**Background**

Telephone sites run on a -48 V battery with its plus pole earthed. Operators need a plug-in DC rectifier module that makes this supply from single-phase mains and keeps the battery charged. Three modules stand side by side in an existing shelf, and one technician must be able to swap one while the others carry the load. We expect to make 3,000 a year.

**Goals**

- Output 25 A at 46 to 56 V, and up to 59 V for equalizing, at no more than 1,400 W.
- Input 176 to 264 V, 47 to 63 Hz, safely isolated from the output.
- At most 175 W of heat, and exhaust air at most 20 K above intake.
- Mains and output can both be switched off at the front, but not by a passing sleeve.
- Output current and alarms can be read at the front, and voltage measured with 2 mm probes.
- The module plugs in and out by hand, with up to 150 N.
- A fan, if used, is changed on the bench without opening the case.

**Constraints**

- The bay is 150 wide and 169 high, closed at sides, top and bottom. The case is 260 deep; fittings may stand 20 proud in front and 25 behind.
- Mass at most 7.5 kg.
- Shelf interfaces, in mm from the case's lower left corner seen from the front: five flat contacts 10 x 1.5, 16 apart, centred 82 across and 151 up (minus, plus, earth, two lines); a 15-pin D-subminiature at 15.9 across, 100 up; guide pins needing 6.5 holes at 16/140 and 131/30.
- Earth makes at least 2 mm before the mains.
- Indoors, 0 to 65 °C. Plugged in, no opening lets a 12 mm finger reach live parts or moving blades.
- The maker is a mid-sized power electronics firm with machining, sheet-metal, welding, painting and board assembly. It buys castings, mouldings, extrusions, stampings, plating, wound parts and catalogue components.

The designer's answer:

## What the battery and the bay ask

1. **Power.** 25 A at 56 V is 1,400 W. I allow 170 W of loss, so the input is 1,570 W, or 8.9 A at 176 V. The listed semiconductors and wound parts lose 144 W of this and the discharge resistors 14 W; the rest covers the fan, controls, shunts, snubbers and wiring.
2. **Worst cases.** These are full output at 176 V in 65 °C air, a current limit at its highest setting of 30 A, and a 150 N pull at the front against the contacts at the rear.

## 1,400 W within 7.5 kg

3. **Convert at high frequency.** A mains-frequency transformer of this rating usually weighs 10 kg or more, which rules it out. I rectify the mains, boost it to 390 V and chop it at 100 kHz into a 380 g ferrite transformer. The bus must lie above the mains peak, 264 x 1.414 = 373 V. With 20:8 turns the secondary gives 390 x 8/20 = 156 V, so 59 V needs a duty of 0.38, below the 0.5 that lets the core reset.
4. **On the power board, keep mains to the right and front, output to the left and rear.** The transformer stands between the two sides. Each side has its own heat sink, so mains and output semiconductors never share one.

## Heat in a bay closed on four sides

5. **Use a fan.** Only the front and rear faces are free, 2 x 0.149 x 0.168 = 0.05 m². At 10 W/m²K, still air would need a rise of about 340 K.
6. **A 92 mm fan at the rear.** A 120 mm fan under the contact block would leave 11 mm above the power board, where the output capacitors are 32 high. The 92 mm frame starts 45 above the case's underside and clears them by 3. I estimate 14 l/s through both grids. In 65 °C air the rise is 170 / (1.04 x 1,005 x 0.014) = 12 K.
7. **Build in two storeys.** Chokes, transformer and bulk capacitors reach at most 45 above the power board. The fins start just under 50 above it and fill the space over them. Sinks beside these parts would take board width and leave the upper half empty.
8. **Two sinks of one section.** Each has 14 fins, 42 deep and 122 long, so 14 x 2 x 0.042 x 0.122 = 0.14 m². The mains sink takes 74 W; at an assumed 20 W/m²K it runs 26 K above the air. A foam baffle shuts most of the lane beside the control board, which would bypass the fins.
9. **Insulate without piercing.** Spring clips press the semiconductors on 2 mm alumina pads. The pads extend at least 3 past each TO-247 case and have no screw hole to shorten the path to the sink.
10. **Carry the sinks on the floor.** Spacers under the board take their weight. Their tops end 4 below the cover to absorb scatter in the extrusion's height, and the cover steadies them through silicone bushes.

## A case that slides between its neighbours

11. **Two folded shells.** The chassis is floor, left wall and a top flange; the cover is top and right side. In a tub open only at the top, the control board's screws would have to be driven sideways between walls 146 apart. With the right side open they are reached directly, and the power board enters with its sinks.
12. **1.5 mm steel.** The sheet parts weigh about 2.7 kg. At 2 mm they would add 0.9 kg and use most of the mass margin. Drawn collars give the M3 screws 2.8 mm of thread.
13. **Nothing proud on the sliding faces.** Screws are flush, and the cable ties pass under bridges pushed inwards.
14. **Pull at the height of the contacts.** The cover runs forward into a lip 77 wide, with 15 behind it for fingers. Its lower edge is level with the blades, 151 up, so a pull hardly tilts the module. With 150 N at that edge, stress is 150 x 16.25 / (77 x 1.5²/6) = 84 MPa, against at least 140 MPa yield.

## Contacts that make in the right order

15. **Five copper blades in one moulded block.** The earth blade is 3 longer than the rest. The smallest section, beside the lug's hole, is 6.6 x 1.5 = 9.9 mm², or 3 A/mm² at 30 A. The block's flange lies inside the rear plate, so unplugging presses it against the plate.

## A front that a sleeve cannot switch off

16. **Breakers as switches.** A two-pole 13 A breaker opens both lines, and a 35 A one opens the output. Each is both switch and overload protection, where fuses would need separate switches as well. The breakers carry 8.9 A at full output and up to 30 A in the current limit.
17. **Fixed cheeks, not a flap.** A flap would hide the handles and need opening first. Three cheeks stand 17.3 out, and the handles reach 14.
18. **The rest of the panel.** Ammeter, fan fuse, toggle, precharge button, lamps and 2 mm jacks sit beside and below 194 square vents. The fan draws 5 W / 12 V = 0.42 A through a 0.63 A fuse.

## Making 3,000 a year

- **Chassis, cover, front panel, rear plate, grille:** turret punched, and folded where needed; too few for stamping dies. One thickness and one bend radius, with reliefs at flange ends. Zinc and olive chromate; the front panel is powder coated, with bare earth points.
- **Guard, bezel:** injection moulded in V0 polycarbonate, with draft and no undercuts.
- **Contact block:** V0 glass-filled PBT moulded round the blades, which have a hole for the plastic to fill.
- **Blades:** blanked from copper strip, bevelled and tinned.
- **Heat sinks:** 6063 extrusion, sawn, drilled and tapped; fins run along the air.
- **Liner, window:** die-cut polycarbonate film and sheet.
- **Boards:** FR4, placed and soldered.
- **Bought:** breakers, fan, wound parts, capacitors, semiconductors, clips, connectors and fasteners.

## Order of assembly

1. Press standoffs and studs into the chassis; lay the liner.
2. Slide the control board in from the rear and screw it down.
3. Clip the semiconductors to the sinks, screw the sinks to the power board, then solder, so that the leads are not strained.
4. Bring the power board in from the right; fasten board and spacers.
5. Fit the rear plate with its contact block; connect the lugs and tie the wires.
6. Build the front panel, wire it 70 in front of its place, screw it on and fasten its earth lead.
7. Fit the fan on its grille, and screw the grille to the rear plate.
8. Lower the cover and screw it on; the last screw of the front panel and of the rear plate goes into it.

## Check against the brief

- **Output, input range, isolation:** to be tested. The 26 A limit alone would allow 26 x 59 = 1,534 W when equalizing, so the control circuit, not drawn yet, must also hold the power to 1,400 W.
- **Heat, 175 W:** 158 W listed, 14 W of it in the discharge resistors, and 12 W allowed for the rest. With only 5 W to spare, that rest must be worked out, breakers included; to be tested.
- **Exhaust rise, 20 K:** 12 K estimated; to be tested.
- **Bay and depth:** met at nominal size; 149 x 168 leaves 1 of play in all across and 1 in all upwards, so folding errors must stay below that. The depth is 260.
- **Projection, 20 in front and 25 behind:** met; 17.3 at the cheeks and 18.5 at the contact shroud.
- **Mass, 7.5 kg:** met by calculation, about 6.4 kg.
- **Switching off:** met by the ratings. The AC breaker is rated for 277 V, since a 250 V one is not shown to switch 264 V; its supplier must still confirm that it fits the opening. The DC breaker is rated for 80 V against 59 V. The DC breaker opens the main output path, but the precharge lead, fused at 1 A, would keep the output tied to the battery. A push-button between toggle and lamps therefore closes this lead only while held. Through 680 Ω on the control board, not in the model yet, it switches at most 59 / 680 = 0.09 A and brings the 3 x 1,000 µF of output capacitors within 2 V of the battery in 7 s; then the DC breaker is closed and the button let go. Swapping a module this way while the others carry the load is to be tested in a live shelf.
- **Sleeve:** to be tested. The cheeks pass the handles by about 3.3 or more over the whole swing, but cloth may sag into the 36 mm gap at the tied pair.
- **Current, alarms, probes:** window, lamps and jacks are in place, but the meter's digits and the circuits are not drawn; to be tested.
- **Plugging by hand, 150 N:** no tool is used on the module, and the lip holds. To be tested at the rear plate, where only 4.75 mm of sheet separates the fan and contact openings.
- **Fan change:** access is met; four grille screws and one plug free the fan with its grille, and four more screws part them. The hand at that plug is inside a case whose bulk capacitors would still hold 390 V. Three 33 kΩ resistors in parallel bring them below 60 V in 11,000 x 0.00094 x ln(390/60) = 19 s, or 24 s with capacitors 20% and resistors 5% high. Each grille screw needs nine turns, so the four take 18 s at two turns a second, and I count 10 s before that to draw the module out and set it down. An electric screwdriver could beat the 24 s, so a label at the grille must ask for that wait; the model still lacks it. The resistors lose 390² / 11,000 = 14 W and stand upright where air enters below the fins.
- **Shelf interfaces:** met; five blades 10 x 1.5, 16 apart, are centred at 82/151, the 15-pin plug is at 15.9/100, and the 6.5 guide holes are at 16/140 and 131/30.
- **Earth first, 2 mm:** met; 3.
- **Finger:** met when plugged in; vents are 4 and 5 square. The contact shroud's mouth is 12 high and could admit a finger with the module out, so both breakers must be opened before it is pulled. In case that is forgotten, two 220 kΩ resistors in parallel across the mains input discharge the filter capacitors, which may total 2 µF, from 373 to 60 V in 110,000 x 0.000002 x ln(373/60) = 0.4 s. A finger cannot reach the blades sooner, as the module must first come its whole depth out of the bay. Like those capacitors, these two resistors are not drawn.
- **0 to 65 °C:** to be tested. I estimate 135 °C at the hottest junction. In a 30 A limit at 176 V and 65 °C, the power board may reach 138 °C under one transistor, above the 130 °C I want. The limit is therefore set at 26 A: if the rise falls only in proportion to the current, the board reaches 65 + 73 x 26/30 = 128 °C. It stays there until the board is measured below 130 °C, under the bleed resistors too, which costs overload reserve.
- **Output diode ringing:** estimated at up to 450 V on 600 V diodes; to be measured on the first unit.

design.py (build123d, millimetres) builds the pieces and their assembly, and ends with product, the parts list, where each made piece names the folder of its shop programs. Its other words: bodies: what moves as one, the first standing still; joins: how the copies of a body hold; joints: a tree, each at 0 in the pose drawn; holds_by: the pair that keeps a setting, or hand, or load; cables: drawn only; order: each copy with the way it comes from, and how far; show: about six seconds of the product at work; comes_out: pulls right out; part_of: the larger machine; in_place: wound, tied or threaded where it sits; yearly: how many are made in a year; spec: the ratings, loads, sizes and flows of such a product; tools: tool points with their payload. Part 1 of 2:

FILE: design.py
"""Plug-in telecom rectifier module: 208/240 V in, -48 V 25 A out."""
from collections import namedtuple

from build123d import *

X, Y, Z = Vector(1, 0, 0), Vector(0, 1, 0), Vector(0, 0, 1)
ON = (Align.CENTER, Align.CENTER, Align.MIN)
UNDER = (Align.CENTER, Align.CENTER, Align.MAX)
FLIP = Rot(180, 0, 0)
Flange = namedtuple("Flange", "plane width height")


def flange(corner, inward, leg, width, height):
    """A square bend, by the middle of its outer corner, the way into its parent and the way of its leg."""
    return Flange(Plane(corner, x_dir=inward.cross(leg), z_dir=leg), width, height)


def facing(normal, points):
    return [Location(Plane(p, z_dir=normal)) for p in points]


W, D, H = 149, 260, 168
T, BEND_R, RELIEF, CORNER_GAP = 1.5, 1, 2, 3
INNER_D, INNER_H = D - 2 * T, H - T
FLOOR_W, TOP_FLANGE, EAR_X, RIM = 147, 29, 17, 14
SEAM, SEAM_Z, SEAM_H = 11.5, 90, 147  # the cover's flanges behind panel and rear plate
LIP_W, LIP_OUT, LIP_H, LIP_R = 77, 16.5, 17, 3
CLEAR_M3, SINK_D = 3.4, 5.6
COLLAR_H, STANDOFF_D, STANDOFF_H = 1.3, 4.2, 8
PIN_HOLE, PIN_L, SINK_PIN_L = 3.6, 6, 12  # the short pin ends well over the mains wires
SIDE_HOLE, SIDE_HOLE_D = (0, 229, 27.5), 7  # a screwdriver sets the current limit through it
MAINS_STUD, FLOOR_STUD, PANEL_STUD = (20, 216, INNER_H), (40, 16, 0), (128, 0, 48)  # mains earth, and the painted panel's bond
LANE_X, LANCE_Y, LANCE, HEAVY_D = 20, (105, 175), (17, 4, 3), 4.5  # the heavy wires are tied to bridges in floor and top flange
LUG_T, LUG_L, TOOTHED_T, LEAD_FUSE_L = 0.8, 12, 0.5, 18
ENDS = ((T, Y), (D - T, -Y))

CHASSIS_FLANGES = [
    flange((0, D / 2, 0), X, Z, INNER_D, INNER_H),
    flange((0, D / 2, INNER_H), -Z, X, INNER_D, TOP_FLANGE),
    flange((W - T, D / 2, 0), -X, Z, D - 24, RIM),
    *[flange(((EAR_X + FLOOR_W) / 2, y, 0), way, Z, FLOOR_W - EAR_X, RIM) for y, way in ENDS],
    *[flange(((EAR_X + TOP_FLANGE) / 2, y, INNER_H), way, -Z, TOP_FLANGE - EAR_X, RIM) for y, way in ENDS]]
COVER_FLANGES = [
    flange((W, D / 2, H), -X, -Z, INNER_D, H - 0.5),
    flange((W / 2, -LIP_OUT, H), Y, -Z, LIP_W, LIP_H),
    *[flange((W, y, SEAM_Z), way, -X, SEAM_H, SEAM) for y, way in ENDS]]
PANEL_FLANGE = flange((84.5, 0, INNER_H), -Z, Y, 105, RIM)  # its two reliefs notch the top edge, clear of the vents
REAR_FLANGE = flange((81, D, INNER_H), -Z, -Y, 82, 16)

# Flush screws and pins
SCREW_ROW = (26, D / 2, D - 26)
CORNERS = [(23, 8), (142.5, 8), (23, INNER_H - 8), (142.5, INNER_H - 8)]
FRONT_SCREWS = facing(-Y, [(x, 0, z) for x, z in CORNERS])
REAR_SCREWS = facing(Y, [(x, D, z) for x, z in CORNERS])
SIDE_SCREWS = facing(X, [(W, y, 8) for y in SCREW_ROW])
TOP_LEFT_SCREWS = facing(Z, [(7.5, y, H) for y in SCREW_ROW])
TOP_FRONT_SCREW, TOP_SINK_SCREW = facing(Z, [(109.5, 8, H), (133.5, 162, H)])
TOP_REAR_SCREWS = facing(Z, [(48, D - 10, H), (114, D - 10, H)])
TOP_SCREWS = [*TOP_LEFT_SCREWS, TOP_FRONT_SCREW, *TOP_REAR_SCREWS]
COVER_PINS = facing(Z, [(23.5, 80, H), (49, 188.5, H), (65, 166.5, H)])  # their shanks locate the chassis and a sink

# Front panel, as (x, z)
VENT, VENT_PITCH, VENT_FIRST = 4, 6.4, (38.4, 158.4)
VENT_FIELDS = [(0, 0, 16, 9), (6, 9, 10, 5)]  # first column, first row, columns, rows
SLOT_X, SLOT_W = 13.5, 5
SLOTS = [(130.5, 49.5), (37, 16)]  # middle, height
TOGGLE_Z, BUTTON_Z, LAMP_Z, JACK_Z = 142, 130.25, (122, 115.5, 109), (41, 33)
TOGGLE_Y, TOGGLE_SWING = 4, 24
POLE, BREAKER_Z, BREAKER_SCREW_PITCH, BOSS_D = 19, 79.5, 42, 16  # hydraulic-magnetic breakers of the 3/4 in size
POLES = [22 + POLE * i for i in range(3)]
BREAKER_H, BREAKER_L, STUD_L, STUD_Z = 50.8, 41, 12, 15.5
HANDLE_Y, HANDLE_SWING, HANDLE = 3, 60, (7.5, 4, 17)
BOSS_SEATS = [(POLES[0], 0), (POLES[1] + POLE / 2, POLE)]  # middle and straight length of the DC and AC openings
PANEL_SEAT, GUARD_SEAT = BOSS_D + 0.5, BOSS_D + 0.2
GUARD_H, GUARD_T, CHEEK_H = 49, 2.5, 17.5
BREAKER_SCREWS = facing(-Y, [(x, -GUARD_T, BREAKER_Z + s * BREAKER_SCREW_PITCH / 2) for x in POLES for s in (1, -1)])
FUSE, FUSE_HOLE, FUSE_KEY = (102.5, 0, 60), 12.4, 2.2
METER, BEZEL_W, BEZEL_H, BEZEL_OUT = (52, 0, 32), 63, 31, 1.5
BEZEL_WALL, BEZEL_PLAY, WINDOW_Y, METER_Y = 1.8, 0.5, 7.5, 17.5
FOAM, FOAM_GAP = (50, 3, 2), 1.4  # two strips on the meter board press the bezel to the panel
WINDOW_SIZE, WINDOW_T = (58.6, 26.6), 1
METER_OUTLINE = [(-39.5, -16), (39.5, -16), (39.5, 16), (-33, 16), (-33, -5), (-39.5, -5)]
METER_HOLES = [(-35.5, -10.5), (35.5, 10.5)]

# Rear plate, fan and contacts
FAN, FAN_SIZE, FAN_T, FAN_HOLES, FAN_CLEAR = (81, D, 91), 92, 25, 82.5, 5.3  # fan 92 seat
GRILLE, GRILLE_HOLE, GRILLE_PITCH, GRILLE_ROWS = (114, 100), 5, 6.5, (5, 9, 11, 11, 13, 13, 13, 13, 13, 11, 11, 9, 5)
GRILLE_SCREWS = [(x, z) for x in (-52, 52) for z in (-30, 30)]
BLOCK, BLOCK_SIZE, BLOCK_T, SHROUD = (82, D - T, 151), (104, 20), 2.5, (84, 16, 20)  # level with the lip, so that a pull doesn't cock the module
BLADE_W, BLADE_T, BLADE_PITCH, BLADE_BEVEL = 10, 1.5, 16, (3, 0.45)
BLADE_X = [BLADE_PITCH * i for i in range(-2, 3)]  # minus, plus, earth, line 1, line 2
BLADE_OUT, EARTH_LEAD, TAIL_W, TAIL_L = 16, 3, 12, 26.5
KEY_Y, KEY_D, POST_Y, CLINCH_D = 7, 4, 20.5, 5.4  # the tail's holes: one fills with plastic, the other takes the lug's nut
BAR_H, BOSS_H, BLOCK_SCREW_X = 10.5, 7, 47.5
GUIDE_HOLES, GUIDE_D, GUIDE_MOUTH = [(16, D, 140), (131, D, 30)], 6.5, 8.7  # for the shelf's guide pins; the shelf's sockets float
SIGNAL_X, SIGNAL_Z, SIGNAL_CUT, SIGNAL_PITCH, SIGNAL_SLOT = 15.9, 100, (11, 28), 33.32, 4  # D-subminiature, shell size A

# Heat sinks
SINK_Y, SINK_L, SINK_WEB, SINK_FOOT, SINK_TOP = 137, 122, 8, 7, 5
SINK_H = INNER_H - 4  # the gap under the cover takes up the extrusion's scatter
SINK_X = {"Primary": 136, "Secondary": 38}  # the faces that carry the semiconductors
FIN_L, FIN_ROOT, FIN_TIP, FIN_PITCH, FIN_FIRST, FIN_COUNT = 42, 2.3, 1.5, 7, 61, 14
SINK_FEET = {name: [(x + way * (SINK_WEB - SINK_FOOT / 2), SINK_Y + dy) for dy in (-47, 47)]
             for (name, x), way in zip(SINK_X.items(), (1, -1))}
FEET = SINK_FEET["Primary"] + SINK_FEET["Secondary"]
SINK_PINS, BUSH_D = {"Primary": [TOP_SINK_SCREW], "Secondary": COVER_PINS[1:]}, 6  # they slide in rubber bushes
TO_247, GBU = (16, 5, 21), (22, 3.5, 18.5)  # the semiconductors' cases: width, thickness, height
PAD, PAD_T, LEAD_BACK, LEAD_H, TAB_Z = (22, 28), 2, 2.4, 5, 20
CLIP_Z, CLIP_W, CLIP_T, CLIP_PRESS = 36, 10, 0.8, 0.3
WAVE_T = 0.5  # DIN 137 washers
THERMOSTAT = Plane((SINK_X["Primary"] + SINK_WEB / 2, SINK_Y + SINK_L / 2, 52), x_dir=Z, z_dir=Y).location  # on the hotter sink's warm end
BAFFLE, BAFFLE_Y, BAFFLE_Z = (19, 10, 136), 155, 80

# Circuit boards
BOARD_T, POWER_T, LINER_T, BOARD_HOLE, LEAD_PLAY = 1.6, 2, 0.5, 3.2, 0.3
POWER_TOP, CONTROL_TOP = STANDOFF_H + POWER_T, STANDOFF_H + BOARD_T
POWER_OUTLINE = [(20, 27), (94, 27), (94, 9), (142.5, 9),
                 *[(x, y + dy) for _, y in SINK_FEET["Primary"] for x, dy in ((142.5, -8), (144.5, -5), (144.5, 5), (142.5, 8))],
                 (142.5, 252), (29.5, 252), (29.5, 75), (20, 75)]
LINER_OUTLINE, LINER_HOLES = [(38.5, 27), (93, 27), (93, 8), (135, 8), (135, 252), (38.5, 252)], [(89, 47), (80, 32), (87, 139.5)]
POWER_HOLES = [*LINER_HOLES, (138, 14), (138, 68), (34, 61), (138, 209), (138, 246.5), (34, 246.5)]  # the first and the last earth the board
CONTROL_OUTLINE = [(5.5, 4.5), (255, 4.5), (255, 157), (5.5, 157)]
CONTROL_HOLES = [(33, 152), (225, 152), (139, 82), (25, 9.5), (202, 9.5)]  # (y, z): their standoffs show in the left wall
LEADS = {  # diameter and places, in the order of the pin numbers
    "Bridge": (1.1, [(-7.62, 0), (-2.54, 0), (2.54, 0), (7.62, 0)]),
    "Transistor": (1.2, [(-5.45, 0), (0, 0), (5.45, 0)]),
    "Diode": (1.2, [(-5.45, 0), (5.45, 0)]),
    "Transformer": (1.8, [(22.5, -11), (22.5, 11), (-22.5, -19), (-22.5, -13), (-22.5, 13), (-22.5, 19)]),
    "Current transformer": (1.3, [(3.25, -5.5), (-3.25, -5.5), (-3.25, 5.5), (3.25, 5.5)]),
    "Gate transformer": (0.7, [(3.25, 5.5), (-3.25, 5.5), (-3.25, -5.5), (-6.75, -5.5), (6.75, -5.5), (3.25, -5.5)]),
    "Choke": (2.5, [(-14, 0), (14, 0)]),
    "Filter choke": (2.5, [(7, 0), (-7, 0)]),
    "Line choke": (1.3, [(-10, -5), (-10, 5), (10, 5), (10, -5)]),
    "Bulk capacitor": (1.7, [(-5, 0), (5, 0)]),
    "Bleed resistor": (0.8, [(-3.75, 0), (3.75, 0)]),
    "Output capacitor": (0.8, [(-3.75, 0), (3.75, 0)]),
    "Terminal": (1.6, [(-3.5, -3.5), (3.5, -3.5), (3.5, 3.5), (-3.5, 3.5)]),
    "Card header": (0.7, [(2.54 * i, 0) for i in range(-3, 4)]),
    "Toggle": (0.9, [(11, -4.7), (11, 0), (11, 4.7)]),
    "Precharge button": (0.7, [(6, -2.5), (6, 2.5), (11, -2.5), (11, 2.5)]),
    "Lamp": (0.6, [(6, -1.27), (6, 1.27)]),
    "Test jack": (1, [(6, 0), (11, 0)]),
    "Signal plug": (0.7, [(-11, 2.74 * (i + 0.5)) for i in range(-4, 4)] + [(-8.16, 2.74 * i) for i in range(-3, 4)]),
    "Board locks": (2.9, [(-9.58, -SIGNAL_PITCH / 2), (-9.58, SIGNAL_PITCH / 2)])}
RIGHT_ROW, LEFT_ROW = SINK_X["Primary"] - PAD_T - LEAD_BACK, SINK_X["Secondary"] + PAD_T + LEAD_BACK
POWER_PARTS = {  # reference: kind, x, y, angle
    "D1": ("Bridge", RIGHT_ROW, 90, -90), "Q1": ("Transistor", RIGHT_ROW, 115, -90), "D2": ("Diode", RIGHT_ROW, 137.5, -90),
    "Q2": ("Transistor", RIGHT_ROW, 160, -90), "Q3": ("Transistor", RIGHT_ROW, 183, -90),
    "D5": ("Diode", LEFT_ROW, 158, 90), "D6": ("Diode", LEFT_ROW, 182, 90),
    "L1": ("Line choke", 112, 54, 0), "L2": ("Choke", 91, 113, 90), "L3": ("Choke", 63, 212, 0), "T1": ("Transformer", 86, 171, 0),
    "T2": ("Gate transformer", 122.75, 206.5, 0), "T3": ("Current transformer", 103.5, 206.5, 0), "L4": ("Filter choke", 86, 243, 0),
    "J7": ("Card header", 118, 116.5, 90), "C5": ("Bulk capacitor", 61, 94.5, 0), "C6": ("Bulk capacitor", 61, 126, 0),
    "C7": ("Output capacitor", 98, 225, 0), "C8": ("Output capacitor", 116, 225, 0), "C9": ("Output capacitor", 64, 242.5, 0),
    "R1": ("Bleed resistor", 96, 76, 90), "R2": ("Bleed resistor", 107, 76, 90), "R3": ("Bleed resistor", 118, 76, 90),
    "J1": ("Terminal", 102, 17, 0), "J2": ("Terminal", 122, 17, 0), "J3": ("Terminal", 45, 245.5, 0), "J4": ("Terminal", 45, 232, 0)}
CARD_BEND = 4  # the boost controller's card stands on a right-angle header, whose pins bend so far from both boards
CARD_OUTLINE, CARD_PARTS = [(-12, 0), (12, 0), (12, 44), (-12, 44)], {"J1": ("Card header", 0, CARD_BEND, 0)}
CONTROL_PARTS = {
    "SW1": ("Toggle", 2, TOGGLE_Z, 0), "SW2": ("Precharge button", 2, BUTTON_Z, 0), "J1": ("Signal plug", D - T, SIGNAL_Z, 0), "J11": ("Board locks", D - T, SIGNAL_Z, 0),
    **{f"D{i + 1}": ("Lamp", 2, z, 0) for i, z in enumerate(LAMP_Z)},
    **{f"J{i + 2}": ("Test jack", 2, z, 0) for i, z in enumerate(JACK_Z)}}
ON_SINK = {"Primary": ("D1", "Q1", "D2", "Q2", "Q3"), "Secondary": ("D5", "D6")}
POWER_HEADERS = {"J5": (34.5, 203), "J6": (24.5, 61), "J8": (128, 222)}  # control, 12 V, thermostat
CONTROL_HEADERS = {  # power board, 12 V, meter, fuse and breaker, fan, precharge
    "J4": (216, 62), "J5": (61, 32), "J6": (40, 46), "J7": (60, 46), "J8": (232, 127), "J10": (204, 140)}
METER_HEADER = (-24, 8)

POWER = Pos(0, 0, POWER_TOP)
CONTROL = Plane.YZ.offset(CONTROL_TOP).location
AXIS_H = SLOT_X - CONTROL_TOP


def seat(part):
    _, x, y, angle = part
    return Location((x, y, 0), angle)


def sink_seats(sink, height):
    """On the sink's face, `height` over the board at each semiconductor; y is up."""
    way = -X if sink == "Primary" else X
    return [Plane((SINK_X[sink], POWER_PARTS[ref][2], POWER_TOP + height), x_dir=Z.cross(way), z_dir=way).location for ref in ON_SINK[sink]]


def upright(point):
    """x to the right, y up, z toward the front."""
    return Pos(*point) * Plane.XZ.location


# ---- sheet metal ----

def bend_up(flanges):
    """Adds flanges, with their reliefs, to the sheet being built."""
    outer = BEND_R + T
    for plane, width, height in flanges:
        with BuildSketch(plane) as cut:
            Rectangle(width, 2 * outer)
            with GridLocations(width + RELIEF, 0, 2, 1):
                SlotOverall(2 * (outer + RELIEF), RELIEF, rotation=90)
        extrude(cut.sketch, T, dir=plane.z_dir, mode=Mode.SUBTRACT)
        with BuildSketch(Plane(plane.origin, x_dir=plane.y_dir, z_dir=plane.x_dir)) as section:
            with Locations((outer, outer)):
                Circle(outer)
                Circle(BEND_R, mode=Mode.SUBTRACT)
            Rectangle(outer, outer, align=Align.MIN, mode=Mode.INTERSECT)
            with Locations((0, outer)):
                Rectangle(T, height - outer, align=Align.MIN)
        extrude(section.sketch, width / 2, both=True)


def collars(screws, depth=T):
    """Drawn collars, tapped M3, in the sheet that lies `depth` under the screws' heads."""
    with Locations(*[s * Pos(0, 0, -depth) for s in screws]):
        Cylinder((3 + T) / 2, T + COLLAR_H, align=UNDER)
        Cylinder(1.5, T + COLLAR_H, align=UNDER, mode=Mode.SUBTRACT)


def countersinks(places, d=CLEAR_M3, mouth=SINK_D):
    with Locations(*places):
        Cone(d / 2, mouth / 2, (mouth - d) / 2, align=UNDER, mode=Mode.SUBTRACT)
    pierce(places, d)


def lances(places):
    """Bridges, pushed into the case."""
    length, width, height = LANCE
    for place in places:
        for lift, mode in ((T, Mode.ADD), (0, Mode.SUBTRACT)):
            with BuildSketch(Plane(place * FLIP * Pos(0, 0, lift) * Plane.YZ.location)) as ramps:
                Trapezoid(length, height, 45, align=(Align.CENTER, Align.MIN))
            extrude(ramps.sketch, width / 2, both=True, mode=mode)


def pierce(places, d, depth=T):
    with Locations(*places):
        Cylinder(d / 2, depth, align=UNDER, mode=Mode.SUBTRACT)


def boss_seats(x, y, d):
    for middle, length in BOSS_SEATS:
        with Locations((x + middle, y)):
            SlotOverall(length + d, d, mode=Mode.SUBTRACT)


FLOOR_STANDOFFS = facing(-Z, [(x, y, 0) for x, y in POWER_HOLES])
SINK_SCREWS = facing(-Z, [(x, y, 0) for x, y in FEET])
EARTH_STUDS = facing(Z, [MAINS_STUD]) + facing(-Z, [FLOOR_STUD])
LANCES = facing(-Z, [(LANE_X, y, 0) for y in LANCE_Y]) + facing(Z, [(LANE_X, y, INNER_H) for y in LANCE_Y])
WALL_STANDOFFS = facing(-X, [(0, y, z) for y, z in CONTROL_HOLES])
METER_STANDOFFS = facing(-Y, [(METER[0] + x, 0, METER[2] + z) for x, z in METER_HOLES])
CHASSIS_COLLARS = [*TOP_LEFT_SCREWS, *SIDE_SCREWS, *FRONT_SCREWS[:3], *REAR_SCREWS[:3]]
COVER_COLLARS = [FRONT_SCREWS[3], REAR_SCREWS[3]]
GRILLE_SEATS = facing(Y, [(FAN[0] + x, D + T, FAN[2] + z) for x, z in GRILLE_SCREWS])
BLOCK_SCREWS = facing(Y, [(BLOCK[0] + s * BLOCK_SCREW_X, D, BLOCK[2]) for s in (-1, 1)])
SIGNAL_SCREWS = facing(Y, [(SIGNAL_X, D, SIGNAL_Z + s * SIGNAL_PITCH / 2) for s in (-1, 1)])
SIGNAL_NUTS = facing(X, [(0, s * SIGNAL_PITCH / 2, SIGNAL_X - CONTROL_TOP) for s in (-1, 1)])  # in the plug's flange
BLADE_SEATS = [Location((x, -BLADE_T / 2, 0), (-90, 0, 0)) for x in BLADE_X]  # in the contact block


def make_chassis():
    with BuildPart() as chassis:
        with Locations((FLOOR_W / 2, D / 2)):
            Box(FLOOR_W, INNER_D, T, align=ON)
        bend_up(CHASSIS_FLANGES)
        with Locations(*[(0, y, z) for y, _ in ENDS for z in (0, INNER_H)]):
            Box(2 * CORNER_GAP, 2 * CORNER_GAP, 2 * CORNER_GAP, mode=Mode.SUBTRACT)
        collars(CHASSIS_COLLARS)
        countersinks(SINK_SCREWS)
        lances(LANCES)
        pierce(FLOOR_STANDOFFS + WALL_STANDOFFS, STANDOFF_D)
        pierce(EARTH_STUDS, 4)
        pierce(facing(-X, [SIDE_HOLE]), SIDE_HOLE_D)
        pierce([COVER_PINS[0] * Pos(0, 0, -T)], PIN_HOLE)
    return chassis.part


def make_cover():
    with BuildPart() as cover:
        with BuildSketch(Plane.XY.offset(INNER_H)):
            with Locations((W / 2, D / 2)):
                Rectangle(W, INNER_D)
            with Locations((W / 2, -LIP_OUT)):
                Rectangle(LIP_W, LIP_OUT + T, align=(Align.CENTER, Align.MIN))
        extrude(amount=T)
        bend_up(COVER_FLANGES)
        fillet(cover.edges().filter_by(Axis.Z).group_by(Axis.X)[0], LIP_R)
        fillet(cover.edges().filter_by(Axis.Y).filter_by_position(Axis.Y, -LIP_OUT, 0).group_by(Axis.Z)[0], LIP_R)
        countersinks([*TOP_SCREWS, TOP_SINK_SCREW, *SIDE_SCREWS])
        collars(COVER_COLLARS)
        pierce(COVER_PINS, STANDOFF_D)
    return cover.part

def make_front_panel():
    with BuildPart() as panel:
        with BuildSketch(Plane.XZ):
            Rectangle(W, INNER_H, align=Align.MIN)
            for column, row, columns, rows in VENT_FIELDS:
                with Locations((VENT_FIRST[0] + column * VENT_PITCH, VENT_FIRST[1] - row * VENT_PITCH)):
                    with GridLocations(VENT_PITCH, VENT_PITCH, columns, rows, align=(Align.MIN, Align.MAX)):
                        Rectangle(VENT, VENT, mode=Mode.SUBTRACT)
            for z, height in SLOTS:
                with Locations((SLOT_X, z)):
                    Rectangle(SLOT_W, height, mode=Mode.SUBTRACT)
            boss_seats(0, BREAKER_Z, PANEL_SEAT)
            with Locations(METER[::2]):
                Rectangle(BEZEL_W + BEZEL_PLAY, BEZEL_H + BEZEL_PLAY, mode=Mode.SUBTRACT)
            with Locations(FUSE[::2]):
                Circle(FUSE_HOLE / 2, mode=Mode.SUBTRACT)
                with Locations((0, FUSE_HOLE / 2)):
                    Rectangle(FUSE_KEY, FUSE_KEY, mode=Mode.SUBTRACT)
        extrude(amount=-T)
        bend_up([PANEL_FLANGE])
        countersinks(FRONT_SCREWS)
        collars([TOP_FRONT_SCREW])
        pierce(BREAKER_SCREWS, CLEAR_M3, GUARD_T + T)
    return panel.part

def make_rear_plate():
    with BuildPart() as plate:
        with BuildSketch(Plane.XZ.offset(-D)):
            Rectangle(W, INNER_H, align=Align.MIN)
            with Locations(FAN[::2]):
                Rectangle(FAN_SIZE + 2, FAN_SIZE + 2, mode=Mode.SUBTRACT)
            with Locations(BLOCK[::2]):
                Rectangle(SHROUD[0] + 0.5, SHROUD[1] + 0.5, mode=Mode.SUBTRACT)
            with Locations((SIGNAL_X, SIGNAL_Z)):
                Rectangle(*SIGNAL_CUT, mode=Mode.SUBTRACT)
                SlotCenterToCenter(SIGNAL_PITCH, SIGNAL_SLOT, rotation=90, mode=Mode.SUBTRACT)
        extrude(amount=T)
        bend_up([REAR_FLANGE])
        countersinks(REAR_SCREWS)
        collars(TOP_REAR_SCREWS + GRILLE_SEATS)
        pierce(BLOCK_SCREWS, CLEAR_M3)
        countersinks(facing(Y, GUIDE_HOLES), GUIDE_D, GUIDE_MOUTH)
    return plate.part


def make_fan_grille():
    with BuildPart() as grille:
        with BuildSketch():
            Rectangle(*GRILLE)
            for row, count in enumerate(GRILLE_ROWS):
                with Locations((0, (row - len(GRILLE_ROWS) // 2) * GRILLE_PITCH)), GridLocations(GRILLE_PITCH, 0, count, 1):
                    Rectangle(GRILLE_HOLE, GRILLE_HOLE, mode=Mode.SUBTRACT)
            with GridLocations(FAN_HOLES, FAN_HOLES, 2, 2):
                Circle(FAN_CLEAR / 2, mode=Mode.SUBTRACT)
            with Locations(*GRILLE_SCREWS):
                Circle(CLEAR_M3 / 2, mode=Mode.SUBTRACT)
        extrude(amount=-T)
    return grille.part


def blade_outline(reach):
    half = [(TAIL_W / 2 - 1, -TAIL_L), (TAIL_W / 2, 1 - TAIL_L), (TAIL_W / 2, -2), (BLADE_W / 2, -1), (BLADE_W / 2, reach - 2), (BLADE_W / 2 - 2, reach)]
    return half + [(-x, y) for x, y in reversed(half)]


def make_blade(reach=BLADE_OUT):
    """Flat on z = 0; the contact points along y, `reach` past the rear plate's inner face."""
    run, rise = BLADE_BEVEL
    with BuildPart() as blade:
        with BuildSketch():
            Polygon(*blade_outline(reach), align=None)
            for d, y in ((KEY_D, KEY_Y), (CLINCH_D, POST_Y)):
                with Locations((0, -y)):
                    Circle(d / 2, mode=Mode.SUBTRACT)
        extrude(amount=BLADE_T)
        with BuildSketch(Plane.YZ):  # the lead-in on both faces
            Polygon((reach - run, 0), (reach, 0), (reach, rise), align=None)
            mirror(about=Plane.XZ.offset(-BLADE_T / 2))
        extrude(amount=BLADE_W, both=True, mode=Mode.SUBTRACT)
    return blade.part


def make_earth_blade():
    return make_blade(BLADE_OUT + EARTH_LEAD)


def make_liner():
    with BuildPart() as liner:
        with BuildSketch() as film:
            Polygon(*LINER_OUTLINE, align=None)
            fillet(film.vertices(), 1)
            with Locations(*LINER_HOLES):
                Circle(STANDOFF_D / 2 + 0.2, mode=Mode.SUBTRACT)
        extrude(amount=LINER_T)
    return liner.part


def make_window():
    with BuildPart() as window:
        with BuildSketch():
            RectangleRounded(*WINDOW_SIZE, 1)
        extrude(amount=WINDOW_T)
    return window.part


# ---- mouldings ----

def make_guard():
    cheeks = [(x, 0) for x in (-1.5 * POLE, -0.5 * POLE, 1.5 * POLE)]
    with BuildPart() as guard:
        with BuildSketch():
            with Locations(*cheeks):
                Rectangle(GUARD_T, GUARD_H)
        extrude(amount=CHEEK_H, taper=0.7)
        with BuildSketch(Plane.YZ):
            with BuildLine():
                ThreePointArc((-GUARD_H / 2, GUARD_T + 0.5), (0, CHEEK_H - 0.2), (GUARD_H / 2, GUARD_T + 0.5))
                Polyline((-GUARD_H / 2, GUARD_T + 0.5), (-GUARD_H / 2, 0), (GUARD_H / 2, 0), (GUARD_H / 2, GUARD_T + 0.5))
            make_face()
        extrude(amount=2 * POLE, both=True, mode=Mode.INTERSECT)
        with BuildSketch():
            Rectangle(3 * POLE + GUARD_T, GUARD_H)
            boss_seats(-POLES[1], 0, GUARD_SEAT)
            with GridLocations(POLE, BREAKER_SCREW_PITCH, 3, 2):
                Circle(CLEAR_M3 / 2, mode=Mode.SUBTRACT)
        extrude(amount=GUARD_T)
    return guard.part


def make_bezel():
    """Goes in from behind the panel; foam on the meter board presses its two stop ribs against it."""
    with BuildPart() as bezel:
        with BuildSketch(Plane.XY.offset(-T)) as waist:
            RectangleRounded(BEZEL_W, BEZEL_H, 0.6)
        extrude(amount=T + BEZEL_OUT, taper=1)
        extrude(waist.sketch, amount=T + FOAM_GAP - METER_Y, taper=0.7)
        with Locations((0, 0, -T)):
            Box(BEZEL_W - 6, BEZEL_H + 3, BEZEL_WALL, align=UNDER)
        with BuildSketch(Plane.XY.offset(-WINDOW_Y)):
            RectangleRounded(BEZEL_W - 2 * BEZEL_WALL - 0.4, BEZEL_H - 2 * BEZEL_WALL - 0.4, 1)
        extrude(amount=WINDOW_Y - METER_Y, taper=-0.7, mode=Mode.SUBTRACT)
        with BuildSketch(Plane.XY.offset(BEZEL_OUT)):
            Rectangle(BEZEL_W - 6, BEZEL_H - 6.5)
        with BuildSketch(Plane.XY.offset(-WINDOW_Y)):
            Rectangle(BEZEL_W - 8, BEZEL_H - 9)
        loft(mode=Mode.SUBTRACT)
    return bezel.part


def make_blades():
    return [place * (make_blade() if x else make_earth_blade()) for x, place in zip(BLADE_X, BLADE_SEATS)]


def make_contact_block():
    """Moulded round the five blades. The shroud passes the rear plate; its off-centre wall keys the module to the shelf's socket."""
    length, height, depth = SHROUD
    blades = make_blades()
    with BuildPart() as block:
        with BuildSketch():
            RectangleRounded(*BLOCK_SIZE, 3)
        extrude(amount=BLOCK_T)
        with BuildSketch():
            RectangleRounded(length, height, 2)
        extrude(amount=-depth, taper=0.7)
        with BuildSketch():
            RectangleRounded(length - 4.4, height - 4.4, 1)
            with Locations((-BLADE_PITCH / 2, 0)):
                Rectangle(2.4, height, mode=Mode.SUBTRACT)
        extrude(amount=-depth, taper=-0.7, mode=Mode.SUBTRACT)
        chamfer([e for mouth in block.faces().sort_by(Axis.Z)[0].inner_wires() for e in mouth.edges()], 0.7)
        with BuildSketch(Plane.XY.offset(BLOCK_T)):
            with GridLocations(2 * BLOCK_SCREW_X, 0, 2, 1):
                Circle(3.3)
        extrude(amount=BOSS_H, taper=1)
        with BuildSketch(Plane.XY.offset(BLOCK_T)):
            RectangleRounded(5 * BLADE_PITCH, BLADE_T + 2 * BLOCK_T, 1)
        extrude(amount=BAR_H, taper=1)
        with BuildSketch(Plane.XY.offset(BLOCK_T)):
            with GridLocations(BLADE_PITCH, 0, 4, 1):
                Rectangle(2, height - 2)
        extrude(amount=TAIL_L, taper=0.7)
        add(blades, mode=Mode.SUBTRACT)
        with GridLocations(2 * BLOCK_SCREW_X, 0, 2, 1):
            Cone(1.25, 1.15, BLOCK_T + BOSS_H, align=ON, mode=Mode.SUBTRACT)
    return block.part


# ---- heat sinks and boards ----

def sink_profile():
    """The web lies left of x = 0, the fins right of it; y is the height over the floor's underside."""
    with BuildSketch() as profile:
        Polygon((-SINK_WEB, POWER_TOP), (SINK_FOOT - SINK_WEB, POWER_TOP), (0, POWER_TOP + 1.5), (0, SINK_H), (-SINK_WEB, SINK_H), align=None)
        with Locations((0, SINK_H)):
            Rectangle(FIN_L, SINK_TOP, align=(Align.MIN, Align.MAX))
        with Locations(*[(0, FIN_FIRST + i * FIN_PITCH) for i in range(FIN_COUNT)]):
            Polygon((0, -FIN_ROOT / 2), (FIN_L, -FIN_TIP / 2), (FIN_L, FIN_TIP / 2), (0, FIN_ROOT / 2), align=None)
        fillet(profile.vertices(), 0.6)
    return profile.sketch


def sink_plane(sink):
    way = -X if sink == "Primary" else X
    return Plane((SINK_X[sink], SINK_Y, 0), x_dir=way, z_dir=way.cross(Z))


def sink_holes(sink):
    """Place, diameter, depth and whether it is tapped M3."""
    blind = facing(-Z, [(x, y, POWER_TOP) for x, y in SINK_FEET[sink]]) + [THERMOSTAT] * (sink == "Primary")
    return [*[(s, 3, SINK_WEB, True) for s in sink_seats(sink, CLIP_Z)], *[(s, 3, 10, True) for s in blind],
            *[(p * Pos(0, 0, SINK_H - H), BUSH_D, SINK_TOP + 0.6, False) for p in SINK_PINS[sink]]]


def make_sink(sink):
    with BuildPart() as part:
        with BuildSketch(sink_plane(sink)):
            add(sink_profile())
        extrude(amount=SINK_L / 2, both=True)
        for place, d, depth, _ in sink_holes(sink):
            pierce([place], d, depth)
    return part.part


def make_primary_sink():
    return make_sink("Primary")


def make_secondary_sink():
    return make_sink("Secondary")


def make_board(outline, thickness, holes, parts):
    with BuildPart() as board:
        with BuildSketch() as shape:
            Polygon(*outline, align=None)
            fillet(shape.vertices(), 1)
            for hole in holes:
                with Locations(hole):
                    Circle(BOARD_HOLE / 2, mode=Mode.SUBTRACT)
            for part in parts.values():
                d, leads = LEADS[part[0]]
                with Locations(seat(part)), Locations(*leads):
                    Circle((d + LEAD_PLAY) / 2, mode=Mode.SUBTRACT)
        extrude(amount=thickness)
    return board.part


def make_power_board():
    return make_board(POWER_OUTLINE, POWER_T, POWER_HOLES + FEET, POWER_PARTS)


def make_control_board():
    return make_board(CONTROL_OUTLINE, BOARD_T, CONTROL_HOLES, CONTROL_PARTS)


def make_boost_board():
    return make_board(CARD_OUTLINE, BOARD_T, [], CARD_PARTS)


def make_meter_board():
    return make_board(METER_OUTLINE, BOARD_T, METER_HOLES, {})


# ---- bought units ----

def make_breaker(poles):  # case and studs
    """The panel's face is z = 0. The handle's slot stops it at on and off."""
    with BuildPart() as breaker:
        with Locations((0, 0, -T)):
            Box(poles * POLE - 0.1, BREAKER_H, BREAKER_L, align=UNDER)
            with GridLocations(POLE, 0, poles, 1):
                Cylinder(BOSS_D / 2 - 0.1, T + GUARD_T, align=ON)
            with GridLocations(POLE, BREAKER_SCREW_PITCH, poles, 2):
                Hole(1.5, 6)
        with Locations((0, 0, -T - BREAKER_L)), GridLocations(POLE, 2 * STUD_Z, poles, 2):
            Cylinder(2.5, STUD_L, align=UNDER)
            Cylinder(4.5, 5, align=UNDER)
        if poles == 1:  # the auxiliary contact
            with Locations((0, 0, -T - BREAKER_L)):
                Box(7, 14, 8, align=UNDER)
        with Locations((0, 0, -HANDLE_Y)), GridLocations(POLE, 0, poles, 1):
            Cylinder(6.1, HANDLE[0] + 0.2, rotation=(0, 90, 0), mode=Mode.SUBTRACT)
            for tilt in (-HANDLE_SWING / 2, 0, HANDLE_SWING / 2):
                Box(HANDLE[0] + 0.2, *HANDLE[1:], rotation=(tilt, 0, 0), align=ON, mode=Mode.SUBTRACT)
    return breaker.part


def make_handle(poles):
    with BuildPart() as handle:
        with GridLocations(POLE, 0, poles, 1):
            Box(*HANDLE, align=ON)
        fillet(handle.edges().filter_by(Axis.X).group_by(Axis.Z)[-1], 1.5)
        with GridLocations(POLE, 0, poles, 1):
            Cylinder(6, HANDLE[0], rotation=(0, 90, 0))
        if poles > 1:
            with Locations((0, 0, HANDLE[2] - 2.2)):
                Cylinder(1.7, POLE, rotation=(0, 90, 0))
    return handle.part


def make_fuse_holder():  # for 6.3 x 32 fuses
    with BuildPart() as holder:
        with BuildSketch(Plane.XZ):
            Polygon((0, -40), (5, -40), (5, -12), (6, -12), (6, 0), (8.5, 0), (8.5, 2), (7, 5), (6.5, 10), (4.6, 10),
                    (4.6, 7), (4, 7), (4, -4), (3.2, -4), (3.2, -31), (0, -31), align=None)
        revolve(axis=Axis.Z)
        with Locations((0, 6, 0)):
            Box(FUSE_KEY - 0.4, 1.6, T, align=UNDER)
        with Locations((0, 0, -40)), GridLocations(6, 0, 2, 1):
            Box(0.8, 4.8, 6, align=UNDER)
    return holder.part


def make_fuse_carrier():
    with BuildPart() as carrier:
        with BuildSketch(Plane.XZ):
            Polygon((0, 1), (3.15, 1), (3.15, -3), (4, -3), (4, 7), (4.5, 7), (4.5, 10), (0, 10), align=None)
        revolve(axis=Axis.Z)
        with Locations((0, 0, 10)):
            Box(1, 6, 1, align=UNDER, mode=Mode.SUBTRACT)
    return carrier.part


def make_fan_frame():
    with BuildPart() as frame:
        with BuildSketch():
            RectangleRounded(FAN_SIZE, FAN_SIZE, 4)
            Circle(44.5, mode=Mode.SUBTRACT)
            with GridLocations(FAN_HOLES, FAN_HOLES, 2, 2):
                Circle(2.15, mode=Mode.SUBTRACT)
        extrude(amount=FAN_T)
        Cylinder(17, 4, align=ON)
        Cylinder(2, 20, align=ON)
        with PolarLocations(31, 4, start_angle=45):
            Box(30, 3, 3, align=ON)
    return frame.part


def make_fan_rotor():
    with BuildPart() as rotor:
        with Locations((0, 0, 14)):
            with PolarLocations(29, 7):
                Box(27, 20, 1.2, rotation=(45, 0, 0))
            Cylinder(17, 19)
        Cylinder(2.05, 20, align=ON, mode=Mode.SUBTRACT)
    return rotor.part


def leads(kind, top=0):
    d, places = LEADS[kind]
    with Locations((0, 0, top)), Locations(*places):
        Cylinder(d / 2, top + 3.5, align=UNDER)


def make_semiconductor(kind, size=TO_247):
    with BuildPart() as case:
        with Locations((0, LEAD_BACK - size[1] / 2, LEAD_H)):
            Box(*size, align=ON)
        with Locations(Location((0, 0, TAB_Z), (90, 0, 0))):
            Hole(1.8)
        leads(kind, LEAD_H)
    return case.part


def make_clip(size):
    """Screwed to the sink above the pad, it arches over and presses on the middle of the case."""
    press = (LEAD_H + size[2] / 2 - CLIP_Z, PAD_T + size[1] - CLIP_PRESS)
    with BuildPart() as clip:
        with BuildSketch(Plane.YZ.shift_origin((0, 0, CLIP_T / 2))):
            with BuildLine():
                FilletPolyline((4, 0), (-4, 0), (-7, 10), press, (press[0] - 3, press[1] + 2), radius=1)
            trace(line_width=CLIP_T)
        extrude(amount=CLIP_W / 2, both=True)
        Hole(CLEAR_M3 / 2)
    return clip.part


def make_transformer():  # E 55/28/21 cores
    with BuildPart() as transformer:
        with Locations((0, 0, 23)):
            Box(55, 55, 21)
            with BuildSketch(Plane.YZ.shift_origin((0, 0, 23))):
                RectangleRounded(37, 42, 9)
            extrude(amount=18, both=True)
        with GridLocations(45, 0, 2, 1):
            Box(7, 46, 13, align=ON)
        leads("Transformer")
    return transformer.part


def make_potted_transformer(kind):
    with BuildPart() as transformer:
        Box(18, 15, 14, align=ON)
        leads(kind)
    return transformer.part


def make_toroid(kind, d, width):
    with BuildPart() as choke:
        with Locations(Location((0, 0, d / 2 + 1), (90, 0, 0))):
            Cylinder(d / 2, width)
            Hole(d / 6)
        fillet(choke.edges().filter_by(GeomType.CIRCLE), d / 9)
        Box(0.85 * d, width - 2, 3, align=ON)
        leads(kind)
    return choke.part


def make_capacitor(kind, d, height):
    with BuildPart() as capacitor:
        Cylinder(d / 2, height, align=ON)
        fillet(capacitor.edges().group_by(Axis.Z)[-1], 1)
        leads(kind)
    return capacitor.part


def make_bleed_resistor():  # upright, and clear of the board
    with BuildPart() as resistor:
        with Locations((0, 0, 3)):
            Box(13, 9, 39, align=ON)
        leads("Bleed resistor", 3)
    return resistor.part


def make_terminal():  # with its M4 screw
    with BuildPart() as terminal:
        Box(10, 10, 7, align=ON)
        Cylinder(4, 11, align=ON)
        leads("Terminal")
    return terminal.part


def make_card_header():
    d, pins = LEADS["Card header"]
    with BuildPart() as header:
        with Locations((0, CARD_BEND - 1.25, CARD_BEND)):
            Box(2.54 * len(pins), 2.5, 2.5)
        with Locations((0, -d / 2, CARD_BEND)), Locations(*pins):
            Cylinder(d / 2, CARD_BEND + 3, rotation=(-90, 0, 0), align=ON)
        with Locations((0, 0, CARD_BEND)), Locations(*pins):
            Box(1, 1, 1)
        leads("Card header", CARD_BEND)
    return header.part


def make_toggle():  # case
    with BuildPart() as toggle:
        with Locations((9, 0, 0)):
            Box(10, 13, 2 * AXIS_H, align=ON)
        with Locations(Location((TOGGLE_Y - 2, 0, AXIS_H), (0, -90, 0))):
            Cylinder(3, 4)
            Sphere(1.85, mode=Mode.SUBTRACT)
            Cylinder(1.65, 2, align=ON, mode=Mode.SUBTRACT)
        leads("Toggle")
    return toggle.part


def make_toggle_lever():
    with BuildPart() as lever:
        Sphere(1.8)
        Cone(1.1, 1.5, 12, align=ON)
        with Locations((0, 0, 12)):
            Sphere(1.5)
    return lever.part


def make_precharge_button():
    with BuildPart() as button:
        with Locations((8, 0, 0)):
            Box(8, 8, 2 * AXIS_H, align=ON)
        with Locations(Location((-4.5, 0, AXIS_H), (0, 90, 0))):
            Cylinder(1.7, 9, align=ON)
        leads("Precharge button")
    return button.part


def make_lamp():  # holder
    with BuildPart() as lamp:
        with Locations((6, 0, 0)):
            Box(5, 6, AXIS_H + 3, align=ON)
        with Locations(Location((0, 0, AXIS_H), (0, 90, 0))):
            Cylinder(2.2, 4, align=ON)
        fillet(lamp.edges().group_by(Axis.X)[0], 2)
        leads("Lamp")
    return lamp.part


def make_test_jack():  # for 2 mm probes
    with BuildPart() as jack:
        with Locations((6, 0, 0)):
            Box(12, 6, AXIS_H + 3, align=ON)
        with Locations(Location((0, 0, AXIS_H), (0, -90, 0))):
            Hole(1, 9)
        leads("Test jack")
    return jack.part

def make_signal_plug():
    with BuildPart() as plug:
        with Locations((-6.5, 0, 0)):
            Box(13, 39.2, 12.5, align=ON)
        pierce(SIGNAL_NUTS, 3, 6)
        with BuildSketch(Plane.YZ.shift_origin((0, 0, SIGNAL_X - CONTROL_TOP))) as shell:
            Trapezoid(26.9, 9.3, 80, rotation=180)  # DA-15: the wide side, with pins 1 to 8, lies away from the board
            fillet(shell.vertices(), 2.5)
            offset(amount=-0.5, mode=Mode.SUBTRACT)
            with Locations(*[(y, 1.42 if x < -10 else -1.42) for x, y in LEADS["Signal plug"][1]]):
                Circle(0.5)
        extrude(amount=6)
        leads("Signal plug")
        leads("Board locks")
    return plug.part


def make_slab(length, width, thickness):
    with BuildPart() as slab:
        Box(length, width, thickness, align=ON)
    return slab.part


def make_thermostat():
    with BuildPart() as thermostat:
        with Locations((-6, 0)):
            Box(19, 10, 4.5, align=ON)
        Hole(CLEAR_M3 / 2)
    return thermostat.part


def make_lug(fuse_length=0):
    with BuildPart() as lug:
        with BuildSketch():
            Circle(4.2)
            Rectangle(5, 8, align=(Align.CENTER, Align.MIN))
            Circle(2.15, mode=Mode.SUBTRACT)
        extrude(amount=LUG_T)
        with Locations(Location((0, 6, 2.6), (-90, 0, 0))):
            Cylinder(2.6, LUG_L - 6 + fuse_length, align=ON)
    return lug.part


def make_tie():
    """Under a bridge and round two heavy wires."""
    with BuildPart() as tie:
        with BuildSketch(Plane.XZ.shift_origin((0, 0, LANCE[2] + (T + HEAVY_D) / 2))):
            RectangleRounded(2 * HEAVY_D + 2, T + HEAVY_D + 2, 3)
            RectangleRounded(2 * HEAVY_D, T + HEAVY_D, 2, mode=Mode.SUBTRACT)
        extrude(amount=1.25, both=True)
        with Locations((0, 0, LANCE[2] + T + HEAVY_D)):
            Box(4.5, 4.5, 4, align=ON)
    return tie.part


# ---- fasteners ----

def make_turned(*profile):
    with BuildPart() as piece:
        with BuildSketch(Plane.XZ):
            Polygon(*profile, align=None)
        revolve(axis=Axis.Z)
    return piece.part


def make_flush_screw(length):  # M3, with an undercut head for thin sheet
    with BuildPart() as screw:
        Cone(1.5, SINK_D / 2, SINK_D / 2 - 1.5, align=UNDER)
        Cylinder(1.5, length, align=UNDER)
        Box(SINK_D, 0.8, 0.7, align=UNDER, mode=Mode.SUBTRACT)
    return screw.part

def make_pan_screw(d, length, head, height, slotted=False):  # ISO 7045, its tapping kind, and ISO 1580
    with BuildPart() as screw:
        Cylinder(head / 2, height, align=ON)
        fillet(screw.edges().group_by(Axis.Z)[-1], height / 2)
        Cylinder(d / 2, length, align=UNDER)
        with Locations((0, 0, height)):
            for turn in (0,) if slotted else (0, 90):
                Box(head if slotted else d, d / 4, height / 2, rotation=(0, 0, turn), align=UNDER, mode=Mode.SUBTRACT)
    return screw.part


def make_nut(d, flats, height):
    with BuildPart() as nut:
        with BuildSketch():
            RegularPolygon(flats / 2, 6, major_radius=False)
            Circle(d / 2, mode=Mode.SUBTRACT)
        extrude(amount=height)
    return nut.part


def make_spacer():
    """Its stud screws the power board to a sink; the floor's screw enters from below."""
    with BuildPart() as spacer:
        with BuildSketch():
            RegularPolygon(5.5 / 2, 6, major_radius=False, rotation=30)
        extrude(amount=STANDOFF_H - T)
        Cylinder(1.5, STANDOFF_H - T + 8, align=ON)
        Cylinder(1.5, 5, align=ON, mode=Mode.SUBTRACT)
    return spacer.part


def make_ring(bore, outside, height):
    return make_turned((bore / 2, 0), (outside / 2, 0), (outside / 2, height), (bore / 2, height))


def placed(base, parts, *refs):
    return [base * seat(parts[ref]) for ref in refs]


if __name__ == "__main__":
    flush6, breaker_screw = make_flush_screw(6), make_pan_screw(3, 8, 5.6, 1.8, slotted=True)
    pan6, pan8, pan10 = (make_pan_screw(3, length, 5.6, 2.4) for length in (6, 8, 10))
    pan_m4, fan_screw, block_screw = make_pan_screw(4, 8, 8, 3.1), make_pan_screw(4.8, 9.5, 9.1, 4), make_pan_screw(2.9, 9.5, 5.5, 2.4)
    standoff, spacer, lug, tie = make_ring(3, STANDOFF_D, STANDOFF_H), make_spacer(), make_lug(), make_tie()
    wave, toothed = make_ring(4.3, 9, WAVE_T), make_ring(4.3, 8, TOOTHED_T)
    clinch = make_turned((2, -0.9), (CLINCH_D / 2, -0.9), (CLINCH_D / 2, 0), (3.95, 0), (3.95, 2), (2, 2))
    bush = make_turned((1.5, -SINK_TOP), (BUSH_D / 2, -SINK_TOP), (BUSH_D / 2, 0), (4, 0), (4, 1), (2.5, 1), (1.5, 0))
    stud, nut = make_turned((0, 0), (2, 0), (2, 11.5), (1.5, 12), (0, 12)), make_nut(4, 7, 3.2)
    weld_standoff = make_turned((0, T), (2.5, T), (2.5, METER_Y), (1.5, METER_Y), (1.5, METER_Y - 7), (0, METER_Y - 7))
    pin, sink_pin = (make_turned((0, 0), (0, -tip), (0.75, -tip), (1.5, 2 - tip), (1.5, -T), (2.15, -T), (2.15, 0)) for tip in (PIN_L, SINK_PIN_L))
    blade, washer, clip, foam = make_blade(), make_slab(*PAD, PAD_T), make_clip(TO_247), make_slab(*FOAM)
    transistor, diode = make_semiconductor("Transistor"), make_semiconductor("Diode")
    choke, terminal, lamp, jack = make_toroid("Choke", 44, 22), make_terminal(), make_lamp(), make_test_jack()
    bulk, smoothing = make_capacitor("Bulk capacitor", 30, 45), make_capacitor("Output capacitor", 16, 32)
    bleeder = make_bleed_resistor()

    off = Pos(0, 0, -HANDLE_Y) * Rot(HANDLE_SWING / 2, 0, 0)
    dc, ac = upright((POLES[0], 0, BREAKER_Z)), upright((POLES[1] + POLE / 2, 0, BREAKER_Z))
    meter, fuse, fan, block = upright(METER), upright(FUSE), upright(FAN), upright(BLOCK)
    blades = [block * place for place in BLADE_SEATS]
    posts = [b * Location((0, -POST_Y, BLADE_T), 180) for b in blades]
    stacks = [p * Pos(0, 0, layers * LUG_T) for p, layers in zip(posts, (2, 1, 1, 1, 1))]
    studs = [Plane(MAINS_STUD, x_dir=Y, z_dir=-Z).location, Location(FLOOR_STUD, -90), Plane(PANEL_STUD, x_dir=-X, z_dir=Y).location]
    pads, clips = ([s for sink in SINK_X for s in sink_seats(sink, z)] for z in (LEAD_H + TO_247[2] / 2, CLIP_Z))
    power = lambda *refs: placed(POWER, POWER_PARTS, *refs)
    control = lambda *refs: placed(CONTROL, CONTROL_PARTS, *refs)

    assembly = Compound(children=[
        Location() * make_chassis(),  # Chassis-1
        Location() * make_cover(),  # Cover-1
        Location() * make_front_panel(),  # Front panel-1
        Location() * make_rear_plate(),  # Rear plate-1
        *[s * flush6 for s in FRONT_SCREWS],  # Panel screw
        *[s * flush6 for s in REAR_SCREWS],  # Rear screw
        *[s * flush6 for s in TOP_SCREWS + SIDE_SCREWS],  # Cover screw
        COVER_PINS[0] * pin,  # Cover pin-1
        *[p * sink_pin for p in SINK_PINS["Secondary"]],  # Sink pin
        TOP_SINK_SCREW * make_flush_screw(SINK_PIN_L),  # Pin screw-1
        TOP_SINK_SCREW * Pos(0, 0, -T) * FLIP * make_nut(3, 5.5, 1.5),  # Pin nut-1
        *[p * FLIP * tie for p in LANCES],  # Cable tie
        *[s * FLIP * standoff for s in FLOOR_STANDOFFS + WALL_STANDOFFS],  # Standoff
        *[s * stud for s in studs[:2]],  # Earth stud
        studs[2] * make_turned((0, T), (2, T), (2, T + 10), (0, T + 10)),  # Panel stud-1
        *[s * Pos(0, 0, T) * toothed for s in studs],  # Toothed washer
        *[s * Pos(0, 0, T + TOOTHED_T + LUG_T) * nut for s in studs],  # Earth nut
        upright((POLES[1], 0, BREAKER_Z)) * make_guard(),  # Guard-1
        dc * make_breaker(1),  # DC breaker-1
        dc * off * make_handle(1),  # DC handle-1
        ac * make_breaker(2),  # AC breaker-1
        ac * off * make_handle(2),  # AC handle-1
        *[s * breaker_screw for s in BREAKER_SCREWS],  # Breaker screw
        fuse * make_fuse_holder(),  # Fuse holder-1
        fuse * make_fuse_carrier(),  # Fuse carrier-1
        fuse * Pos(0, 0, -31) * make_turned((0, 0), (3.175, 0), (3.175, 32), (0, 32)),  # Fuse-1
        fuse * Pos(0, 0, -T - 3) * make_nut(12, 15, 3),  # Fuse nut-1
        meter * make_bezel(),  # Bezel-1
        meter * Pos(0, 0, -WINDOW_Y - WINDOW_T) * make_window(),  # Window-1
        meter * Pos(0, 0, -METER_Y - BOARD_T) * make_meter_board(),  # Meter board-1
        *[meter * Pos(0, s * (BEZEL_H - FOAM[1] + 0.8) / 2, -METER_Y) * foam for s in (-1, 1)],  # Bezel foam
        *[s * FLIP * weld_standoff for s in METER_STANDOFFS],  # Meter standoff
        *[s * FLIP * Pos(0, 0, METER_Y + BOARD_T) * pan6 for s in METER_STANDOFFS],  # Meter screw
        CONTROL * Pos(0, 0, -BOARD_T) * make_control_board(),  # Control board-1
        control("SW1")[0] * make_toggle(),  # Toggle-1
        upright((SLOT_X, TOGGLE_Y, TOGGLE_Z)) * Rot(TOGGLE_SWING / 2, 0, 0) * make_toggle_lever(),  # Toggle lever-1
        *[p * lamp for p in control("D1", "D2")],  # Alarm lamp
        control("D3")[0] * lamp,  # On lamp-1
        control("SW2")[0] * make_precharge_button(),  # Precharge button-1
        *[p * jack for p in control("J2", "J3")],  # Test jack
        control("J1")[0] * make_signal_plug(),  # Signal plug-1
        *[s * pan6 for s in SIGNAL_SCREWS],  # Plug screw
        Pos(0, 0, T) * make_liner(),  # Liner-1
        Pos(0, 0, STANDOFF_H) * make_power_board(),  # Power board-1
        *[POWER * Pos(*h) * pan6 for h in POWER_HOLES],  # Power board screw
        *[CONTROL * Pos(*h) * pan6 for h in CONTROL_HOLES],  # Control board screw
        Location() * make_primary_sink(),  # Primary sink-1
        Location() * make_secondary_sink(),  # Secondary sink-1
        *[Pos(x, y, T) * spacer for x, y in FEET],  # Sink spacer
        *[s * flush6 for s in SINK_SCREWS],  # Sink screw
        *[p * Pos(0, 0, SINK_H - H) * bush for pins in SINK_PINS.values() for p in pins],  # Bush
        Pos(SINK_X["Secondary"] - SINK_WEB - BAFFLE[0] / 2, BAFFLE_Y, BAFFLE_Z - BAFFLE[2] / 2) * make_slab(*BAFFLE),  # Baffle-1
        *[p * washer for p in pads],  # Alumina washer
        clips[0] * make_clip(GBU),  # Bridge clip-1
        *[c * clip for c in clips[1:]],  # Clip
        *[c * Pos(0, 0, CLIP_T) * pan8 for c in clips],  # Tab screw
        THERMOSTAT * make_thermostat(),  # Thermostat-1
        THERMOSTAT * Pos(0, 0, 4.5) * pan10,  # Thermostat screw-1
        power("D1")[0] * make_semiconductor("Bridge", GBU),  # Bridge-1
        *[p * transistor for p in power("Q1", "Q2", "Q3")],  # Transistor
        power("D2")[0] * diode,  # Boost diode-1
        *[p * diode for p in power("D5", "D6")],  # Output diode
        power("T1")[0] * make_transformer(),  # Transformer-1
        power("T2")[0] * make_potted_transformer("Gate transformer"),  # Gate transformer-1
        power("T3")[0] * make_potted_transformer("Current transformer"),  # Current transformer-1
        power("J7")[0] * make_card_header(),  # Card header-1
        power("J7")[0] * upright((0, CARD_BEND + BOARD_T, 0)) * make_boost_board(),  # Boost board-1
        power("L1")[0] * make_toroid("Line choke", 30, 16),  # Line choke-1
        power("L2")[0] * choke,  # Boost choke-1
        power("L3")[0] * choke,  # Output choke-1
        power("L4")[0] * make_toroid("Filter choke", 24, 14),  # Filter choke-1
        *[p * bulk for p in power("C5", "C6")],  # Bulk capacitor
        *[p * bleeder for p in power("R1", "R2", "R3")],  # Bleed resistor
        *[p * smoothing for p in power("C7", "C8", "C9")],  # Output capacitor
        *[p * terminal for p in power("J1", "J2", "J3", "J4")],  # Terminal
        block * make_contact_block(),  # Contact block-1
        *[b * blade for b in blades[:2] + blades[3:]],  # Blade
        blades[2] * make_earth_blade(),  # Earth blade-1
        *[p * Pos(0, 0, -BLADE_T) * FLIP * clinch for p in posts],  # Blade nut
        *[p * lug for p in posts + [s * Pos(0, 0, T + TOOTHED_T) for s in studs]],  # Lug
        posts[0] * Location((0, 0, LUG_T), -90) * make_lug(LEAD_FUSE_L),  # Lead fuse-1
        *[s * wave for s in stacks],  # Blade washer
        *[s * Pos(0, 0, WAVE_T) * pan_m4 for s in stacks],  # Blade screw
        *[s * block_screw for s in BLOCK_SCREWS],  # Block screw
        fan * make_fan_grille(),  # Fan grille-1
        fan * make_fan_frame(),  # Fan-1
        fan * make_fan_rotor(),  # Fan rotor-1
        *[fan * p * Pos(0, 0, -T) * FLIP * fan_screw for p in GridLocations(FAN_HOLES, FAN_HOLES, 2, 2)],  # Fan screw
        *[s * pan6 for s in GRILLE_SEATS],  # Grille screw
    ])
